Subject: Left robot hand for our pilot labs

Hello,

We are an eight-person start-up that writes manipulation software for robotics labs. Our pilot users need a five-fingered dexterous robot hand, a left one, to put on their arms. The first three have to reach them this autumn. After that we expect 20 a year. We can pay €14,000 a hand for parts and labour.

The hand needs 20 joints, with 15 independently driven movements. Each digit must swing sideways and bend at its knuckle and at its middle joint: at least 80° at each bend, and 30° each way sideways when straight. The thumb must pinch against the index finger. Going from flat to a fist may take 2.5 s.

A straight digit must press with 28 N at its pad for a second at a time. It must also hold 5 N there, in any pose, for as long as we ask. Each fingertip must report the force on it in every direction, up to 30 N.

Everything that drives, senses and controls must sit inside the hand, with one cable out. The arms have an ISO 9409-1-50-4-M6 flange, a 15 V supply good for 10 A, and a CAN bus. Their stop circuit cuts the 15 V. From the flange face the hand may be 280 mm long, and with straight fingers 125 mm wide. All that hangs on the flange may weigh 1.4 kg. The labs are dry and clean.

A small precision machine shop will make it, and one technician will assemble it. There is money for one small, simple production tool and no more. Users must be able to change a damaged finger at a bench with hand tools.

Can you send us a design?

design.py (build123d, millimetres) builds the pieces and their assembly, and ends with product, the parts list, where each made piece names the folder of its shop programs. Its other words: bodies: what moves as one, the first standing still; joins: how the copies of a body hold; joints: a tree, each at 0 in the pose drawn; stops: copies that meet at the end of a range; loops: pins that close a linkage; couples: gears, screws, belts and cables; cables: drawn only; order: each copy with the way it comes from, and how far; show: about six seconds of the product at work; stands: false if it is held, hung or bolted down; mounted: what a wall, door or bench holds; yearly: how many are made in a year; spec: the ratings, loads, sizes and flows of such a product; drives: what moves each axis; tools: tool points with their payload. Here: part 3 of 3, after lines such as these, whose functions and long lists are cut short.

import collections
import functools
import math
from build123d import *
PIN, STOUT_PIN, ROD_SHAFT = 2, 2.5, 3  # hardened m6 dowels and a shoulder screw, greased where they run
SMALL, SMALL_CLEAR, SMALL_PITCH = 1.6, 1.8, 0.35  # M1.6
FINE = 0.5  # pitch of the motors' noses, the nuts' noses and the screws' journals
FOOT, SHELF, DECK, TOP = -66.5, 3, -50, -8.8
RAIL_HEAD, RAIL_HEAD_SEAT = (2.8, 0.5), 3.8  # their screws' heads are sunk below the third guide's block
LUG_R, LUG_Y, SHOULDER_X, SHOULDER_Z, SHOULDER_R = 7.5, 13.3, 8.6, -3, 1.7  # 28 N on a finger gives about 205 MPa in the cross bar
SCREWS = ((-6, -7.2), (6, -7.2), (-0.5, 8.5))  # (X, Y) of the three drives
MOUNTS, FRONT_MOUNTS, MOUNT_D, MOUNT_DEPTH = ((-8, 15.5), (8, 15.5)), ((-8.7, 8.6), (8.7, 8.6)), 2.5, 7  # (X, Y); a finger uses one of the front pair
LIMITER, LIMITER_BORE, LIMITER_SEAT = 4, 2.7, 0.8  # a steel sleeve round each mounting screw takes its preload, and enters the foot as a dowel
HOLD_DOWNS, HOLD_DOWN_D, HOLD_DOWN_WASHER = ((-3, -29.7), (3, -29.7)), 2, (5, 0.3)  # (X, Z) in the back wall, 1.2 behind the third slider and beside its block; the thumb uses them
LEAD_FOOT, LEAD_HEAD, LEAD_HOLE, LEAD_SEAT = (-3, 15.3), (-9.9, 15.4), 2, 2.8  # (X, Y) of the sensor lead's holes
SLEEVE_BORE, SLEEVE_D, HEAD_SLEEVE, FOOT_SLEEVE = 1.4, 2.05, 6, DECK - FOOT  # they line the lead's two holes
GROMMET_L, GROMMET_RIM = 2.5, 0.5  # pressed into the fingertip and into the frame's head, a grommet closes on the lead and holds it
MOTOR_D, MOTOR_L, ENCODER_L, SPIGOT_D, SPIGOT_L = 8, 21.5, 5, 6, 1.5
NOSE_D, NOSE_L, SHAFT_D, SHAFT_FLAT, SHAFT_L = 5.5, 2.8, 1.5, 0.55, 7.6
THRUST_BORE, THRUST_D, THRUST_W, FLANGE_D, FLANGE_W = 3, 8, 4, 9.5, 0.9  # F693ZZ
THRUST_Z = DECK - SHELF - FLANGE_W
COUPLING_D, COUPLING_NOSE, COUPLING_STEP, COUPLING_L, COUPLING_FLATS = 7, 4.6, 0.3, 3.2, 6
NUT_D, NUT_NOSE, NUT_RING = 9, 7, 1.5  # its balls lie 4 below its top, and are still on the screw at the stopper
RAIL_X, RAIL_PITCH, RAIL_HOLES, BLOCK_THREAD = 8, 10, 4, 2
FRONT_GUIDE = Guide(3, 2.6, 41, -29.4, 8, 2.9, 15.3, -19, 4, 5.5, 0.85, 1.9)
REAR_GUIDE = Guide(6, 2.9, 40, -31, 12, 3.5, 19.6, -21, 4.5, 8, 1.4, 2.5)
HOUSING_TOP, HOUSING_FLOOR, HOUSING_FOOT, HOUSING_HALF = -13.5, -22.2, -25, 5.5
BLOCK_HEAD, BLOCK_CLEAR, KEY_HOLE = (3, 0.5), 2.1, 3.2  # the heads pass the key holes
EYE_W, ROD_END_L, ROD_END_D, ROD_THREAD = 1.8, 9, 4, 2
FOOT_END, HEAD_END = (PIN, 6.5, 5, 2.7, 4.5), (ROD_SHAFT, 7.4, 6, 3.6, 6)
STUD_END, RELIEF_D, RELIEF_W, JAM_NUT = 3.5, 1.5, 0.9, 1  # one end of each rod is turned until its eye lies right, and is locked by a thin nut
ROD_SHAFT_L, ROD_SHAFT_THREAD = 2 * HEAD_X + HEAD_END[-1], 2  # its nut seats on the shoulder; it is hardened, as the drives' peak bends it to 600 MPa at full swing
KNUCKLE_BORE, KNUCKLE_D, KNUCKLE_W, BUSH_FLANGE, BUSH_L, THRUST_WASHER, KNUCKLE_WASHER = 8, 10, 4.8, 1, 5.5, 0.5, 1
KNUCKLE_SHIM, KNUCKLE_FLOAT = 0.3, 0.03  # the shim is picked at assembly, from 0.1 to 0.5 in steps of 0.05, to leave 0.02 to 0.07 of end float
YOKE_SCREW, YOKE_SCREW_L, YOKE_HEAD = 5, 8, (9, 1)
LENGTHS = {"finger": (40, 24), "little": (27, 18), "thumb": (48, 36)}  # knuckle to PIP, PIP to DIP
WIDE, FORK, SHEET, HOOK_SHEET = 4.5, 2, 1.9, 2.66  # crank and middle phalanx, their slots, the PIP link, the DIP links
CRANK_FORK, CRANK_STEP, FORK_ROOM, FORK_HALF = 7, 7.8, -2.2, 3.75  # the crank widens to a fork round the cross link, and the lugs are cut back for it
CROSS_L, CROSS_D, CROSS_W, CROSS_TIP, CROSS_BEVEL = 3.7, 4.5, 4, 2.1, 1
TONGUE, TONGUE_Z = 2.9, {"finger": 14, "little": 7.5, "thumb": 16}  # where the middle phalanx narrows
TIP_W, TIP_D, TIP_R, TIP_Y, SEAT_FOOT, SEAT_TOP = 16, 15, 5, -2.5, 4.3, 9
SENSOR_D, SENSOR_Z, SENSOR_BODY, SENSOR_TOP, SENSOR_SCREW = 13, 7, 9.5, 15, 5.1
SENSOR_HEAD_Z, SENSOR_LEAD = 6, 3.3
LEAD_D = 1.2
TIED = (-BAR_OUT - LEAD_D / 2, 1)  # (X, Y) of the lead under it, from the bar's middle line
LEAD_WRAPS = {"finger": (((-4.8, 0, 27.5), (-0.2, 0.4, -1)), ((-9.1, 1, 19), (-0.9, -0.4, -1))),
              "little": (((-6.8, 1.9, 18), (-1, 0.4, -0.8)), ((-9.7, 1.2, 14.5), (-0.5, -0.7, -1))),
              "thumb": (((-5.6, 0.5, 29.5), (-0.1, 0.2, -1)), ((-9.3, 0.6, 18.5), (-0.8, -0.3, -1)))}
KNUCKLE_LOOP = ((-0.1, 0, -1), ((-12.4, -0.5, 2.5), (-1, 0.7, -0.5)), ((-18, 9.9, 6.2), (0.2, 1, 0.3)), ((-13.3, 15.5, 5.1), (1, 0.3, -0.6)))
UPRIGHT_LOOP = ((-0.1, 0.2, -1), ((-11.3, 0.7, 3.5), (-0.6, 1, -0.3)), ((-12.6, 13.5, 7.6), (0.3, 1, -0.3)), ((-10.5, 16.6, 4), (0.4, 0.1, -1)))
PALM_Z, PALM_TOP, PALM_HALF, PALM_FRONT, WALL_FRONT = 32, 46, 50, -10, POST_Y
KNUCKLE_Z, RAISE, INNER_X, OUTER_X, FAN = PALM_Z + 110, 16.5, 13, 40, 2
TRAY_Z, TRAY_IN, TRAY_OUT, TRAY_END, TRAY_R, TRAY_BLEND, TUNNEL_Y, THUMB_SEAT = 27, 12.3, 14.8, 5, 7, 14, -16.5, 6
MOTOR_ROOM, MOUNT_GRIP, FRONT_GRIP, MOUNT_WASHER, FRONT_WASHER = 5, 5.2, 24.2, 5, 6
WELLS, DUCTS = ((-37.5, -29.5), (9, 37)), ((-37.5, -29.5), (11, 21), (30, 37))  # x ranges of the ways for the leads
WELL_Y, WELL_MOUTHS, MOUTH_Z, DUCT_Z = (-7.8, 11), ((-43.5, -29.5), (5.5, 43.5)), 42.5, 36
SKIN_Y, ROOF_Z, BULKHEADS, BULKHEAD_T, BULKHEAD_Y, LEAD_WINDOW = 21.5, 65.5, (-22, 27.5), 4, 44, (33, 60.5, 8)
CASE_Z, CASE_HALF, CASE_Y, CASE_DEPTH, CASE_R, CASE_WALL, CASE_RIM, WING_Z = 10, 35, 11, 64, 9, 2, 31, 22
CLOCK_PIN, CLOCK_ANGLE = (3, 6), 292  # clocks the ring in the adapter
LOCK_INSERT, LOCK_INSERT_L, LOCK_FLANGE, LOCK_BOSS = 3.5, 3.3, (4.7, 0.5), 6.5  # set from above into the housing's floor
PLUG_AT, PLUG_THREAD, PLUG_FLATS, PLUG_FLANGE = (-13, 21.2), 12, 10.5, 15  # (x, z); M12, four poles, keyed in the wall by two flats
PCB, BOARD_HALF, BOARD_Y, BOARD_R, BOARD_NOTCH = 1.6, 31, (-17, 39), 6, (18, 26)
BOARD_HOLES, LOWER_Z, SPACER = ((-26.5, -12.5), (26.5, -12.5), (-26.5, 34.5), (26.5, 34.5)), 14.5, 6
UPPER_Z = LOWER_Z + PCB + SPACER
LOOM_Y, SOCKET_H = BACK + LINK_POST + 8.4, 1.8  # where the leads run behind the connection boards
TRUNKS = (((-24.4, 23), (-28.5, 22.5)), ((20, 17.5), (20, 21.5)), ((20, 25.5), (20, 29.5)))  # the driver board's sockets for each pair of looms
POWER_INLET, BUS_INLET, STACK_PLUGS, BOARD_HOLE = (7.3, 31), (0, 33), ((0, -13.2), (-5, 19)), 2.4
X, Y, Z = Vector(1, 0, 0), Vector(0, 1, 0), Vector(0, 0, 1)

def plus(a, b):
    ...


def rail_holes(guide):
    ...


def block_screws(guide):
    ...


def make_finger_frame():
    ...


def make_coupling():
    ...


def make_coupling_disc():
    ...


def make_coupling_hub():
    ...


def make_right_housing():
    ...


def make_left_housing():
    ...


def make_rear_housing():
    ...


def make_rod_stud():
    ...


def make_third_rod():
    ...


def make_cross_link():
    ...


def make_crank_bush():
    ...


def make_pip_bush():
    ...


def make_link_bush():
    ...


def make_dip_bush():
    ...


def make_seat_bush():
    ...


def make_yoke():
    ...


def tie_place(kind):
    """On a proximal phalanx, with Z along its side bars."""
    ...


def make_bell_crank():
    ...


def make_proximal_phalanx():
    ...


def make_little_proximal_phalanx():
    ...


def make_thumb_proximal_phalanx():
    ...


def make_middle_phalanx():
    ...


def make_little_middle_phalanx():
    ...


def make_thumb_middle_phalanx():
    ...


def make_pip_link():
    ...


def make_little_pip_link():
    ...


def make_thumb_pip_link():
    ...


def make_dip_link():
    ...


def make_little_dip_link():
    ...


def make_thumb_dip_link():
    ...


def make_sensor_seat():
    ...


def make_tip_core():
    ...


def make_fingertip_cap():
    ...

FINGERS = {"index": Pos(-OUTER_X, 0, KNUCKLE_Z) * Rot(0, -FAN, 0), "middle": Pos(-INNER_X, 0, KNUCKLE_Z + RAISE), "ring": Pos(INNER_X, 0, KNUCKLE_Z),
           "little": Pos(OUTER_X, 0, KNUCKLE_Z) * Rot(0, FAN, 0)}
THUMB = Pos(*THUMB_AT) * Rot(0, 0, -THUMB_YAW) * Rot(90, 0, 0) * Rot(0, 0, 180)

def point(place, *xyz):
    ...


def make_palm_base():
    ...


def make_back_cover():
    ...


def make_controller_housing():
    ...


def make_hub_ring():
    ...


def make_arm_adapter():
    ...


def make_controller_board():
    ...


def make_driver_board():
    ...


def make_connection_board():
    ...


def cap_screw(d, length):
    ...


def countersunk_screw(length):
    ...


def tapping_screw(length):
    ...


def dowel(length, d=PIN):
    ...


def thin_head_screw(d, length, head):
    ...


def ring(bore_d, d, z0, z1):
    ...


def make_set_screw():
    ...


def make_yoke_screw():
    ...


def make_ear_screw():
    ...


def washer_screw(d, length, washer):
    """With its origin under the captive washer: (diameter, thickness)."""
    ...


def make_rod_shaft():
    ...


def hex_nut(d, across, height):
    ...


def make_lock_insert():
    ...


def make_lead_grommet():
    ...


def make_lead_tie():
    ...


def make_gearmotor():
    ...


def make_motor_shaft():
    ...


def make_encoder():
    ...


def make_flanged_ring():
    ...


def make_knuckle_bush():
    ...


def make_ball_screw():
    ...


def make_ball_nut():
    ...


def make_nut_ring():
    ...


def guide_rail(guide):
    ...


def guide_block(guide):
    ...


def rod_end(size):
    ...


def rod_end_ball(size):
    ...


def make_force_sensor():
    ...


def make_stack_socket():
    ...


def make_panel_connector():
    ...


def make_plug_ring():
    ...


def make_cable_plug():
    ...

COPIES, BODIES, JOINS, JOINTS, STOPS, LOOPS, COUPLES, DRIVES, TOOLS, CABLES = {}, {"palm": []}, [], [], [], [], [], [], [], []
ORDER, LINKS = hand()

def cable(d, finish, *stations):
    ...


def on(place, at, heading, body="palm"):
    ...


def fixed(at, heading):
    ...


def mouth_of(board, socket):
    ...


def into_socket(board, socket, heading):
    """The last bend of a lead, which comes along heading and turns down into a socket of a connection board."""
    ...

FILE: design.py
def through_duct(start, board, socket):
    """Down a well in the palm, across to the board's duct, back along it, and up behind the board."""
    (low, high), level = DUCTS[board], (PALM_Z + DUCT_Z) / 2
    x = min(max(start.X, low + 1.5), high - 1.5)
    side, y = math.copysign(1, x - start.X), min(start.Y, 7)
    if abs(x - start.X) > 4:
        down = [fixed((start.X + 5 * side, y - (y > 0), MOUTH_Z + 1), (side, 0, -0.7)), fixed((x, y + 5, level + 0.5), (0, 1, -0.2))]
    else:
        down = [fixed((x, y, level + 5), -Z), fixed((x, y + 5, level), Y)]
    return [*down, fixed((x, LOOM_Y - 6, level), Y), *into_socket(board, socket, Z)]


def through_window(x, level, board, socket):
    """From the middle finger back over the thumb, and across to a connection board."""
    window = [fixed((BULKHEADS[0], LEAD_WINDOW[0], LEAD_WINDOW[1] + 1.5 - 3 * (socket > 0)), -X)] if board == 0 else []
    return [fixed((x, LOOM_Y - 6, level), Y), *window, *into_socket(board, socket, X if board else -X)]


def sensor_lead(name, kind, home):
    """From the sensor past the palm side of the PIP, round a side bar to its tie, in a slack loop beside the knuckle pin, and down the frame. Its plug is pressed on last."""
    at, (first, second), tongue = LINKS[name], LENGTHS[kind], TONGUE_Z[kind]
    tip, middle, proximal = (f"{name} {link}" for link in ("tip", "middle", "proximal"))
    cross, (leaving, turn, *arch) = (tongue + second - 5) / 2, UPRIGHT_LOOP if name == "ring" else KNUCKLE_LOOP
    on_bar = (((-4.2, -5.5, first), -Z), *LEAD_WRAPS[kind], (point(tie_place(kind), *TIED, 0), leaving), turn)
    return [on(at["tip"], (0, SENSOR_LEAD, SENSOR_Z), -Z, tip), on(at["tip"], (0, SENSOR_LEAD, SEAT_FOOT - 0.5), -Z, tip),
            on(at["middle"], (-2.2, 3.8, second - 3), (-0.3, -0.3, -1), middle), on(at["middle"], (-2.45, -0.5, cross - 1), (-0.2, -0.8, -1), middle),
            *(on(at["proximal"], *station, proximal) for station in on_bar), *(on(home, *station) for station in arch),
            on(home, (*LEAD_HEAD, SHOULDER_Z + GROMMET_RIM), -Z), on(home, (*LEAD_HEAD, -15), -Z), on(home, (*LEAD_HEAD, -30), -Z), on(home, (*LEAD_FOOT, DECK + 2), -Z), on(home, (*LEAD_FOOT, FOOT), -Z)]

def wiring():
    lead, end = "black plastic", FOOT - MOTOR_L - ENCODER_L
    # (board, socket) of each finger's three motors and its sensor
    for name, sockets in (("index", ((0, 4), (0, 2), (0, 3), (0, 6))), ("ring", ((1, 4), (2, 4), (2, 3), (1, 6))), ("little", ((2, 0), (2, 1), (2, 2), (2, 6)))):
        home = FINGERS[name]
        for (x, y), socket in zip(SCREWS, sockets):
            cable(1, lead, on(home, (x, y, end), -Z), *through_duct(point(home, x, y, end), *socket))
        cable(LEAD_D, lead, *sensor_lead(name, "little" if name == "little" else "finger", home), on(home, (*LEAD_FOOT, end + 4), -Z),
              on(home, (LEAD_FOOT[0] + 1.2, WELL_Y[1] + 0.5, end - 1.8), (0.5, -1, -0.5)), *through_duct(point(home, LEAD_FOOT[0] + 4.5, 7, end), *sockets[3]))
    # the middle finger's leads leave over the thumb
    home, level = FINGERS["middle"], ROOF_Z - 2.5
    for (x, y), lane, socket in zip(SCREWS, (-16.5, -7, -13.5), ((0, 0), (1, 0), (0, 1))):
        start = on(home, (x, y + MOTOR_D / 2, end + 1), (0, 1, -0.4)) if y < 0 else on(home, (x, y, end), (0, 1, -1))
        cable(1, lead, start, fixed((lane, y + (12 if y < 0 else 6), level), Y), *through_window(lane, level, *socket))
    x = LEAD_FOOT[0] - INNER_X
    cable(LEAD_D, lead, *sensor_lead("middle", "finger", home), fixed((x, LEAD_FOOT[1], level + 4), -Z), fixed((x + 1, LEAD_FOOT[1] + 4, level), Y), *through_window(x + 1, level, 0, 5))
    # the thumb's leads turn forward from the back of the cover
    for (x, y), out, socket in zip(SCREWS, (-X, -Y, -X), (2, 1, 3)):
        start = Vector(x, y, end + ENCODER_L / 2) + out * MOTOR_D / 2
        over = [on(THUMB, start + Vector(-4.5, -3.5, 1.5), (-1, 0, 0.4))] if out == -Y else []
        cable(1, lead, on(THUMB, start, out), *over, fixed(mouth_of(1, socket) + Y * 5, -Y), fixed(mouth_of(1, socket), -Y))
    cable(LEAD_D, lead, *sensor_lead("thumb", "thumb", THUMB), on(THUMB, (*LEAD_FOOT, FOOT - THUMB_SEAT), -Z), fixed((5, LOOM_Y - 2, 37), (1, 0.2, 0.8)), *into_socket(1, 5, Z))
    # Two looms from each connection board to the driver board, ten and fourteen wires, pin to like pin. They are plugged in below before the housing goes on, and above after it.
    for board, trunks in enumerate(TRUNKS):
        for k, (x, y) in enumerate(trunks):
            mouth, deck = mouth_of(board, 7 + k), UPPER_Z + PCB + SOCKET_H
            drop = Vector(min(max(mouth.X, 4 - CASE_HALF), CASE_HALF - 3.5) + k * (board == 1), LOOM_Y - 0.5, PALM_Z + 2 - 2 * k)
            across = Vector(x - drop.X, y - drop.Y, 0).normalized()
            cable(1.3 + 0.2 * k, "white plastic", fixed(mouth, Y), fixed(drop, across * 0.4 - Z), fixed(Vector(x, y, deck + 4 - k / 2) - across * 4, across), fixed((x, y, deck), -Z))
    # supply and bus from the panel connector
    rear = CASE_Y + CASE_DEPTH / 2
    for finish, dx, dz, (x, y), top, d in (("red plastic", -2, 1.5, POWER_INLET, 11, 1.5), (lead, 2, 1.5, plus(POWER_INLET, (0, 5)), 11, 1.5),
                                           ("yellow plastic", -2, -1.5, plus(BUS_INLET, (0, -0.6)), 4.3, 0.9), ("green plastic", 2, -1.5, plus(BUS_INLET, (0, 0.6)), 4.3, 0.9)):
        x0, z0, deck = PLUG_AT[0] + dx, PLUG_AT[1] + dz, UPPER_Z + PCB + top
        over = (x - 9, y + 2, 35.2) if top > 5 else (x - 4, y, deck + 4)
        cable(d, finish, fixed((x0, rear - 9, z0), -Y), fixed((x0 + 1, rear - 12.5, z0 + 4.5), (0.2, 0.2, 1)), *([fixed((x0 + 7, y + 1, 32), (1, 0, 0.5)), fixed((x - 5.5, y, 34.5), (1, 0, 0.3)), fixed((x - 2.6, y, 35), X)] if top > 5 else
              [fixed(over, X), fixed((x, y, deck), -Z)]))
    tail = rear + 36
    cable(3.5, "black rubber", fixed((PLUG_AT[0], tail, PLUG_AT[1]), Y), fixed((-7, tail + 35, 12), (0.4, 1, -0.35)), fixed((15, tail + 66, 1.8), (1, 0.7, 0)), fixed((72, tail + 91, 1.8), (1, 0.4, 0)))


wiring()


def copies(piece, shape):
    return [place * shape for place in COPIES[piece]]


if __name__ == "__main__":
    assembly = Compound(children=[
        *copies("Palm base", make_palm_base()),  # Palm base
        *copies("Back cover", make_back_cover()),  # Back cover
        *copies("Controller housing", make_controller_housing()),  # Controller housing
        *copies("Hub ring", make_hub_ring()),  # Hub ring
        *copies("Arm adapter", make_arm_adapter()),  # Arm adapter
        *copies("Controller board", make_controller_board()),  # Controller board
        *copies("Driver board", make_driver_board()),  # Driver board
        *copies("Connection board", make_connection_board()),  # Connection board
        *copies("Finger frame", make_finger_frame()),  # Finger frame
        *copies("Coupling", make_coupling()),  # Coupling
        *copies("Coupling disc", make_coupling_disc()),  # Coupling disc
        *copies("Coupling hub", make_coupling_hub()),  # Coupling hub
        *copies("Left housing", make_left_housing()),  # Left housing
        *copies("Right housing", make_right_housing()),  # Right housing
        *copies("Rear housing", make_rear_housing()),  # Rear housing
        *copies("Rod stud", make_rod_stud()),  # Rod stud
        *copies("Third rod", make_third_rod()),  # Third rod
        *copies("Cross link", make_cross_link()),  # Cross link
        *copies("Yoke", make_yoke()),  # Yoke
        *copies("Bell crank", make_bell_crank()),  # Bell crank
        *copies("Proximal phalanx", make_proximal_phalanx()),  # Proximal phalanx
        *copies("Little proximal phalanx", make_little_proximal_phalanx()),  # Little proximal phalanx
        *copies("Thumb proximal phalanx", make_thumb_proximal_phalanx()),  # Thumb proximal phalanx
        *copies("Middle phalanx", make_middle_phalanx()),  # Middle phalanx
        *copies("Little middle phalanx", make_little_middle_phalanx()),  # Little middle phalanx
        *copies("Thumb middle phalanx", make_thumb_middle_phalanx()),  # Thumb middle phalanx
        *copies("PIP link", make_pip_link()),  # PIP link
        *copies("Little PIP link", make_little_pip_link()),  # Little PIP link
        *copies("Thumb PIP link", make_thumb_pip_link()),  # Thumb PIP link
        *copies("DIP link", make_dip_link()),  # DIP link
        *copies("Little DIP link", make_little_dip_link()),  # Little DIP link
        *copies("Thumb DIP link", make_thumb_dip_link()),  # Thumb DIP link
        *copies("Crank bush", make_crank_bush()),  # Crank bush
        *copies("PIP bush", make_pip_bush()),  # PIP bush
        *copies("Link bush", make_link_bush()),  # Link bush
        *copies("DIP bush", make_dip_bush()),  # DIP bush
        *copies("Seat bush", make_seat_bush()),  # Seat bush
        *copies("Sensor seat", make_sensor_seat()),  # Sensor seat
        *copies("Tip core", make_tip_core()),  # Tip core
        *copies("Fingertip cap", make_fingertip_cap()),  # Fingertip cap
        *copies("Force sensor", make_force_sensor()),  # Force sensor
        *copies("Gearmotor", make_gearmotor()),  # Gearmotor
        *copies("Gearmotor shaft", make_motor_shaft()),  # Gearmotor shaft
        *copies("Encoder", make_encoder()),  # Encoder
        *copies("Screw bearing", make_flanged_ring()),  # Screw bearing
        *copies("Screw bearing ring", ring(THRUST_BORE, COUPLING_NOSE, 0, THRUST_W)),  # Screw bearing ring
        *copies("Ball screw", make_ball_screw()),  # Ball screw
        *copies("Ball nut", make_ball_nut()),  # Ball nut
        *copies("Nut ring", make_nut_ring()),  # Nut ring
        *copies("Front rail", guide_rail(FRONT_GUIDE)),  # Front rail
        *copies("Rear rail", guide_rail(REAR_GUIDE)),  # Rear rail
        *copies("Guide block", guide_block(FRONT_GUIDE)),  # Guide block
        *copies("Rear guide block", guide_block(REAR_GUIDE)),  # Rear guide block
        *copies("Knuckle bearing", make_knuckle_bush()),  # Knuckle bearing
        *copies("Knuckle shim", ring(KNUCKLE_BORE + 0.1, 14, 0, KNUCKLE_SHIM)),  # Knuckle shim
        *copies("Knuckle thrust washer", ring(KNUCKLE_BORE + 0.1, 2 * LUG_R, 0, THRUST_WASHER)),  # Knuckle thrust washer
        *copies("Knuckle bearing ring", ring(YOKE_SCREW + 0.05, 2 * LUG_R, 0, KNUCKLE_WASHER)),  # Knuckle bearing ring
        *copies("Rod end", rod_end(FOOT_END)),  # Rod end
        *copies("Wide rod end", rod_end(HEAD_END)),  # Wide rod end
        *copies("Rod end ball", rod_end_ball(FOOT_END)),  # Rod end ball
        *copies("Wide rod end ball", rod_end_ball(HEAD_END)),  # Wide rod end ball
        *copies("Jam nut", hex_nut(ROD_THREAD, 4, JAM_NUT)),  # Jam nut
        *copies("Short pin", dowel(CROSS_D)),  # Short pin
        *copies("Link pin", dowel(WIDE, STOUT_PIN)),  # Link pin
        *copies("Fork pin", dowel(CRANK_FORK, STOUT_PIN)),  # Fork pin
        *copies("PIP pin", dowel(18, STOUT_PIN)),  # PIP pin
        *copies("Hook pin", dowel(12)),  # Hook pin
        *copies("Clocking pin", dowel(*CLOCK_PIN[::-1])),  # Clocking pin
        *copies("Knuckle pin", dowel(5, STOUT_PIN)),  # Knuckle pin
        *copies("Tip pin", dowel(6)),  # Tip pin
        *copies("Rear clevis pin", dowel(7)),  # Rear clevis pin
        *copies("Clevis pin", dowel(10)),  # Clevis pin
        *copies("Rod shaft", make_rod_shaft()),  # Rod shaft
        *copies("Rod nut", hex_nut(ROD_THREAD, 4, 1.6)),  # Rod nut
        *copies("Long pin", dowel(18)),  # Long pin
        *copies("Set screw", make_set_screw()),  # Set screw
        *copies("Block screw", thin_head_screw(BLOCK_THREAD, FRONT_GUIDE.screw, BLOCK_HEAD)),  # Block screw
        *copies("Rear block screw", thin_head_screw(BLOCK_THREAD, REAR_GUIDE.screw, BLOCK_HEAD)),  # Rear block screw
        *copies("Rail screw", thin_head_screw(SMALL, 3, RAIL_HEAD)),  # Rail screw
        *copies("Rear rail screw", countersunk_screw(3.5)),  # Rear rail screw
        *copies("Sensor screw", cap_screw(SMALL, 3)),  # Sensor screw
        *copies("Core screw", cap_screw(2, 5)),  # Core screw
        *copies("Yoke screw", make_yoke_screw()),  # Yoke screw
        *copies("Lead grommet", make_lead_grommet()),  # Lead grommet
        *copies("Lead tie", make_lead_tie()),  # Lead tie
        *copies("Head sleeve", ring(SLEEVE_BORE, SLEEVE_D, 0, HEAD_SLEEVE)),  # Head sleeve
        *copies("Foot sleeve", ring(SLEEVE_BORE, SLEEVE_D, 0, FOOT_SLEEVE)),  # Foot sleeve
        *copies("Frame sleeve", ring(LIMITER_BORE, LIMITER, 0, MOUNT_GRIP + LIMITER_SEAT)),  # Frame sleeve
        *copies("Long frame sleeve", ring(LIMITER_BORE, LIMITER, 0, FRONT_GRIP + LIMITER_SEAT)),  # Long frame sleeve
        *copies("Frame screw", washer_screw(MOUNT_D, 10, (MOUNT_WASHER, 0.5))),  # Frame screw
        *copies("Long frame screw", washer_screw(MOUNT_D, 30, (FRONT_WASHER, 0.8))),  # Long frame screw
        *copies("Tray screw", washer_screw(HOLD_DOWN_D, 5, HOLD_DOWN_WASHER)),  # Tray screw
        *copies("Hub screw", cap_screw(2.5, 6)),  # Hub screw
        *copies("Lock screw", cap_screw(2.5, 10)),  # Lock screw
        *copies("Lock insert", make_lock_insert()),  # Lock insert
        *copies("Ear insert", ring(3, 4, -5, 0)),  # Ear insert
        *copies("Stack insert", ring(2, 3, -3, 0)),  # Stack insert
        *copies("Board screw", tapping_screw(6.5)),  # Board screw
        *copies("Ear screw", make_ear_screw()),  # Ear screw
        *copies("Stack screw", cap_screw(2, 12)),  # Stack screw
        *copies("Cover screw", countersunk_screw(5)),  # Cover screw
        *copies("Spacer", ring(2.4, 4.5, 0, SPACER)),  # Spacer
        *copies("Stack socket", make_stack_socket()),  # Stack socket
        *copies("Panel connector", make_panel_connector()),  # Panel connector
        *copies("Panel nut", hex_nut(PLUG_THREAD, 14, 2.5)),  # Panel nut
        *copies("Plug ring", make_plug_ring()),  # Plug ring
        *copies("Cable plug", make_cable_plug()),  # Cable plug
    ])


def thread(male, d, pitch, start, end):
    return {"male": male, "d": d, "pitch": pitch, "from": list(start), "to": list(end)}


def made(name, material, finish, **more):
    return {name: {"folder": name.lower().replace(" ", "_"), "material": material, "finish": finish, **more}}


def unit(name, grams, finish="stainless steel", material="steel", **more):
    return {"bought": name, "grams": grams, "finish": finish, "material": material, **more}


def hardened_pin(length, d=PIN):
    return unit(f"dowel pin ISO 8734 {d:g} m6 x {length:g}, hardened stainless C1", round(0.006 * d * d * length, 2))


def grip(spread, mcp, pip, seconds):
    return {"move": {f"{name} {axis}": angle for axis, angles in (("spread", spread), ("MCP", mcp), ("PIP", pip)) for name, angle in zip(LINKS, angles)}, "seconds": seconds}


STEEL, SHEET_STEEL, ALLOY, BRONZE = "stainless steel 303", "stainless steel 304", "aluminium 6061-T6", "phosphor bronze"  # the 303 as cold-drawn bar, 350 MPa at yield
MOTOR = "coreless DC gear motor 8 mm, 6 V 0.5 W, 16:1 planetary, M5.5 x 0.5 nose, with 32-count magnetic encoder, 3.3 V, six-core lead and keyed plug"
BALL_SCREW = "miniature ball screw 4 x 1 with M7 x 0.5 nose on its nut, end machined to order with M3 thread"
GUIDE = "miniature linear guide, 3 mm rail with long block MGN3H"
WIDE_GUIDE = "miniature linear guide, wide 6 mm rail tapped from below, with long block MGW3H"
ROD_END, WIDE_ROD_END = (f"miniature rod end {size[0]} mm, M2 female, 35 degree swivel" for size in (FOOT_END, HEAD_END))
SCREW_BEARING = "flanged ball bearing F693ZZ 3 x 8 x 4"
PLUG = "M12 cable plug, T-coded, 4 poles, 12 A, moulded on"
rail_threads = lambda guide: [thread(False, SMALL, SMALL_PITCH, (0, 0, z), (0, -guide.rail_h, z)) for z in rail_holes(guide)]
block_threads = lambda guide: [thread(False, BLOCK_THREAD, 0.4, (0, -guide.height, z), (0, -guide.rail_h, z)) for z in block_screws(guide)]
block_screw = lambda guide: unit(f"thin-head precision screw M2 x {guide.screw:g}, head 3 x 0.5, length to 0.05", 0.06, threads=[thread(True, BLOCK_THREAD, 0.4, (0, 0, 0), (0, 0, -guide.screw))])

product = {
    "name": "Linkage-driven dexterous hand",
    "yearly": 20,
    "pieces": {
        **made("Palm base", "PA12", "#f2f0ea plastic"), **made("Back cover", "PA12", "#b4b5b6 paint"), **made("Controller housing", "PA12", "#4b555b paint"),
        **made("Hub ring", ALLOY, "aluminium"), **made("Arm adapter", ALLOY, "aluminium"),
        **made("Controller board", "FR4", "green plastic"), **made("Driver board", "FR4", "green plastic"), **made("Connection board", "FR4", "green plastic"),
        **made("Finger frame", STEEL, "stainless steel"), **made("Yoke", STEEL, "stainless steel"),
        **made("Coupling", STEEL, "stainless steel"), **made("Coupling disc", "acetal (POM)", "black plastic"), **made("Coupling hub", STEEL, "stainless steel"),
        **made("Left housing", ALLOY, "aluminium"), **made("Right housing", ALLOY, "aluminium"), **made("Rear housing", ALLOY, "aluminium"),
        **made("Rod stud", STEEL, "stainless steel"), **made("Third rod", STEEL, "stainless steel"), **made("Cross link", BRONZE, "bronze"),
        **made("Bell crank", ALLOY, "aluminium"),
        **made("Proximal phalanx", STEEL, "stainless steel"), **made("Little proximal phalanx", STEEL, "stainless steel"), **made("Thumb proximal phalanx", STEEL, "stainless steel"),
        **made("Middle phalanx", ALLOY, "aluminium"), **made("Little middle phalanx", ALLOY, "aluminium"), **made("Thumb middle phalanx", ALLOY, "aluminium"),
        **made("PIP link", SHEET_STEEL, "stainless steel"), **made("Little PIP link", SHEET_STEEL, "stainless steel"), **made("Thumb PIP link", SHEET_STEEL, "stainless steel"),
        **made("DIP link", ALLOY, "aluminium"), **made("Little DIP link", ALLOY, "aluminium"), **made("Thumb DIP link", ALLOY, "aluminium"),
        **made("Crank bush", BRONZE, "bronze"), **made("PIP bush", BRONZE, "bronze"), **made("Link bush", BRONZE, "bronze"), **made("DIP bush", BRONZE, "bronze"), **made("Seat bush", BRONZE, "bronze"),
        **made("Sensor seat", ALLOY, "aluminium"), **made("Tip core", ALLOY, "aluminium"), **made("Fingertip cap", "rubber NBR", "black rubber"),
        "Force sensor": unit("six-axis capacitive force and torque sensor, 13 mm, 35 N, 3.3 V, CAN", 2.5, "aluminium", "aluminium", threads=[
            *(thread(False, SMALL, SMALL_PITCH, (x, 0, SENSOR_Z), (x, 0, SEAT_TOP + 0.6)) for x in (-SENSOR_SCREW, SENSOR_SCREW)), thread(False, 2, 0.4, (0, 0, SENSOR_TOP), (0, 0, SENSOR_TOP - 3.2))]),
        "Gearmotor": unit(MOTOR, 6.2, threads=[thread(True, NOSE_D, FINE, (0, 0, 0), (0, 0, NOSE_L))]),
        "Gearmotor shaft": unit(MOTOR, 0.1),
        "Encoder": unit(MOTOR, 0.8, "dark grey plastic", "plastic"),
        "Screw bearing": unit(SCREW_BEARING, 0.7), "Screw bearing ring": unit(SCREW_BEARING, 0.25),
        "Ball screw": unit(BALL_SCREW, 3.7, threads=[thread(True, THRUST_BORE, 0.5, (0, 0, THRUST_Z + 0.5), (0, 0, THRUST_Z - COUPLING_L))]),
        "Ball nut": unit(BALL_SCREW, 3.9, threads=[thread(True, NUT_NOSE, FINE, (0, 0, HOUSING_FLOOR), (0, 0, HOUSING_FOOT - NUT_RING))]),
        "Nut ring": unit("slotted lock ring M7 x 0.5, 9 x 1.5", 0.25, threads=[thread(False, NUT_NOSE, FINE, (0, 0, 0), (0, 0, NUT_RING))]),
        "Front rail": unit(GUIDE, 2.1, threads=rail_threads(FRONT_GUIDE)), "Guide block": unit(GUIDE, 1.5, threads=block_threads(FRONT_GUIDE)),
        "Rear rail": unit(WIDE_GUIDE, 5.2, threads=rail_threads(REAR_GUIDE)), "Rear guide block": unit(WIDE_GUIDE, 3.4, threads=block_threads(REAR_GUIDE)),
        "Knuckle bearing": unit("flanged plain bush ISO 3547, PTFE-lined steel, 8 x 10 x 5.5, flange 15 x 1", 1.8),
        "Knuckle shim": unit("shim ring DIN 988 8 x 14 x 0.3", 0.25), "Knuckle thrust washer": unit("plain thrust washer 8 x 15 x 0.5, bearing polymer, 80 MPa", 0.1, "dark grey plastic", "PA6-GF30"),
        "Knuckle bearing ring": unit("hardened and ground thrust washer 5 x 15 x 1", 1.2),
        **{name: unit(kind, grams, "blackened steel", threads=[thread(False, ROD_THREAD, 0.4, (0, 0, ROD_END_L), (0, 0, ROD_END_L - STUD_END - 0.6))])
           for name, kind, grams in (("Rod end", ROD_END, 0.6), ("Wide rod end", WIDE_ROD_END, 0.62))},
        "Rod end ball": unit(ROD_END, 0.4), "Wide rod end ball": unit(WIDE_ROD_END, 0.6), "Jam nut": {"bought": "ISO4035 M2"},
        "Short pin": hardened_pin(CROSS_D), "Tip pin": hardened_pin(6), "Rear clevis pin": hardened_pin(7), "Clevis pin": hardened_pin(10), "Hook pin": hardened_pin(12), "Long pin": hardened_pin(18),
        "Link pin": hardened_pin(WIDE, STOUT_PIN), "Knuckle pin": hardened_pin(5, STOUT_PIN), "Fork pin": hardened_pin(CRANK_FORK, STOUT_PIN), "PIP pin": hardened_pin(18, STOUT_PIN),
        "Clocking pin": hardened_pin(*CLOCK_PIN[::-1]),
        "Rod shaft": unit(f"shoulder screw, hardened stainless, 3 mm shoulder sold to length, {ROD_SHAFT_L:g}, with M2 x {ROD_SHAFT_THREAD:g} end", 1.3,
                          threads=[thread(True, ROD_THREAD, 0.4, (0, 0, -ROD_SHAFT_L), (0, 0, -ROD_SHAFT_L - ROD_SHAFT_THREAD))]),
        "Rod nut": {"bought": "ISO4032 M2"},
        "Lead grommet": unit("cable grommet 1.25 x 2 x 2.5", 0.01, "black rubber", "silicone rubber"),
        "Lead tie": unit("waxed polyester lacing cord, flat braid 1 x 0.3", 0.01, "black plastic", "polyester cord"),
        "Head sleeve": unit("PTFE sleeve bush 1.4 x 2.05 x 6", 0.03, "white plastic", "PTFE"), "Foot sleeve": unit("PTFE sleeve bush 1.4 x 2.05 x 16.5", 0.07, "white plastic", "PTFE"),
        # Every metal thread takes medium threadlocker.
        "Set screw": {"bought": "ISO4026 M1.6x2.5"}, "Block screw": block_screw(FRONT_GUIDE), "Rear block screw": block_screw(REAR_GUIDE),
        "Rail screw": unit("thin-head precision screw M1.6 x 3, head 2.8 x 0.5", 0.06, threads=[thread(True, SMALL, SMALL_PITCH, (0, 0, 0), (0, 0, -3))]),
        "Rear rail screw": unit("countersunk precision screw M1.6 x 3.5", 0.06, threads=[thread(True, SMALL, SMALL_PITCH, (0, 0, -0.8), (0, 0, -3.6))]),
        "Tray screw": unit("socket screw M2 x 5 with captive 5 mm washer", 0.3, threads=[thread(True, HOLD_DOWN_D, 0.4, (0, 0, 0), (0, 0, -4.7))]),
        "Frame sleeve": unit("compression limiter, stainless, 4 x 2.7 x 6", 0.32), "Long frame sleeve": unit("compression limiter, stainless, 4 x 2.7 x 25", 1.35),
        "Sensor screw": {"bought": "ISO4762 M1.6x3"}, "Core screw": {"bought": "ISO4762 M2x5"},
        "Yoke screw": unit("ultra-low head socket screw M5 x 8, head 9 x 1", 1.4, threads=[thread(True, YOKE_SCREW, 0.8, (0, 0, 0), (0, 0, -YOKE_SCREW_L))]),
        "Frame screw": unit("socket screw M2.5 x 10 with captive 5 mm washer", 0.6, threads=[thread(True, MOUNT_D, 0.45, (0, 0, 0), (0, 0, -9.5))]),
        "Long frame screw": unit("socket screw M2.5 x 30 with captive 6 mm washer", 1.5, threads=[thread(True, MOUNT_D, 0.45, (0, 0, 0), (0, 0, -29.2))]),
        "Hub screw": {"bought": "ISO4762 M2.5x6"}, "Lock screw": {"bought": "ISO4762 M2.5x10"}, "Ear screw": {"bought": "ISO7380 M3x8"}, "Ear insert": {"bought": "INSERT M3x5"},
        "Lock insert": unit("flanged threaded insert M2.5 x 3.3, knurled, for setting from the back", 0.18, "brass", "brass",
                            threads=[thread(False, MOUNT_D, 0.45, (0, 0, 0), (0, 0, LOCK_INSERT_L + LOCK_FLANGE[1]))]),
        "Stack screw": {"bought": "ISO4762 M2x12"}, "Stack insert": {"bought": "INSERT M2x3"}, "Board screw": {"bought": "TAPPING 2.2x6.5"},
        "Cover screw": unit("countersunk thread-forming screw for plastics 1.6 x 5", 0.07, threads=[thread(True, SMALL, -0.6, (0, 0, -0.8), (0, 0, -5.1))]),
        "Spacer": unit("nylon spacer 4.5 x 2.4 x 6", 0.1, "white plastic", "PA6"),
        "Stack socket": unit("socket strip 2 x 25, 1.27 mm, surface mount, 1 A a pin", 0.9, "black plastic", "LCP with tinned brass contacts"),
        "Panel connector": unit("M12 panel connector, T-coded, 4 poles, 12 A, with two flats", 8, "nickel", "brass", threads=[thread(True, PLUG_THREAD, 1, (0, 0, 0), (0, 0, -6)), thread(True, PLUG_THREAD, 1, (0, 0, 2), (0, 0, 9))]),
        "Panel nut": unit("panel nut M12 x 1", 1.2, "nickel", "brass", threads=[thread(False, PLUG_THREAD, 1, (0, 0, 0), (0, 0, 2.5))]),
        "Plug ring": unit(PLUG, 3, "nickel", "brass", threads=[thread(False, PLUG_THREAD, 1, (0, 0, 2.5), (0, 0, 9))]), "Cable plug": unit(PLUG, 6, "black plastic", "TPU"),
    },
    "bodies": BODIES,
    "joins": JOINS,
    "joints": JOINTS,
    "stops": STOPS,
    "loops": LOOPS,
    "couples": COUPLES,
    "drives": DRIVES,
    "tools": TOOLS,
    # Supply: 15 V from a supply of its own through the M12 plug (two poles, 12 A), 0.6 mm2 PTFE wires, the XT30 inlet and a 10 A fuse; 7.5 A with all motors at their peak.
    # 3.3 V, 2 A from the buck converter on the driver board: controller board 0.2 A, fifteen encoders 10 mA each, five sensors 40 mA each.
    # Motors: each has a DRV8876 on the driver board, switched at 100 kHz in slow decay through a 150 uH choke; 25 % of duty gives 0.14 A at rest, and 88 % gives 0.5 A.
    # Each bridge mirrors its motor's current, through a filter, to an ADC input of the STM32F407. That holds the mean current, reckons the winding's heat from it, and finds the stops when homing.
    # A bridge trips by itself at 0.7 A, and all of them sleep when the controller's watchdog lets WAKE fall.
    # Motors and encoders: one six-core lead each to a connection board, and two looms from each of the three to the driver board; two port pins count each encoder.
    # Sensors: one four-core high-flex lead each, through the finger and its frame to a connection board, on the controller's second CAN bus.
    # Host: CAN on the M12 plug's other two poles. There are no brakes; the arm's stop circuit cuts the 15 V supply, and a silent bus puts the drivers to sleep.
    "cables": CABLES,
    "order": ORDER,
    "show": [
        grip((-16, -5, 6, 20, -15), (0, 0, 0, 0, -10), (0, 0, 0, 0, 0), 0.6),  # spread
        grip((0, 0, 2, 8, 12), (63, 15, 10, 5, 33), (22, 12, 8, 5, 26), 1.4),  # pinch between index and thumb
        grip((0, 0, 0, 2, 0), (35, 35, 35, 35, 0), (25, 30, 30, 30, 15), 0.8),  # let go
        grip((0, 0, 0, 0, -10), (65, 68, 72, 75, 8), (65, 68, 70, 72, 30), 1.3),  # wrap
        grip((0, 0, 0, 0, 0), (0, 0, 0, 0, 0), (0, 0, 0, 0, 0), 2.1),  # open
    ],
    "stands": False,
    "mounted": ["Arm adapter-1"],
    "spec": {"grams": 1260, "volts": 15, "mates": [["Arm adapter-1", "PCD 50"]],
             "loads": [{"on": TOOLS[0]["on"], "newtons": 28, "way": [0, 1, 0], "at": TOOLS[0]["at"]}]},  # the straight finger's force
}
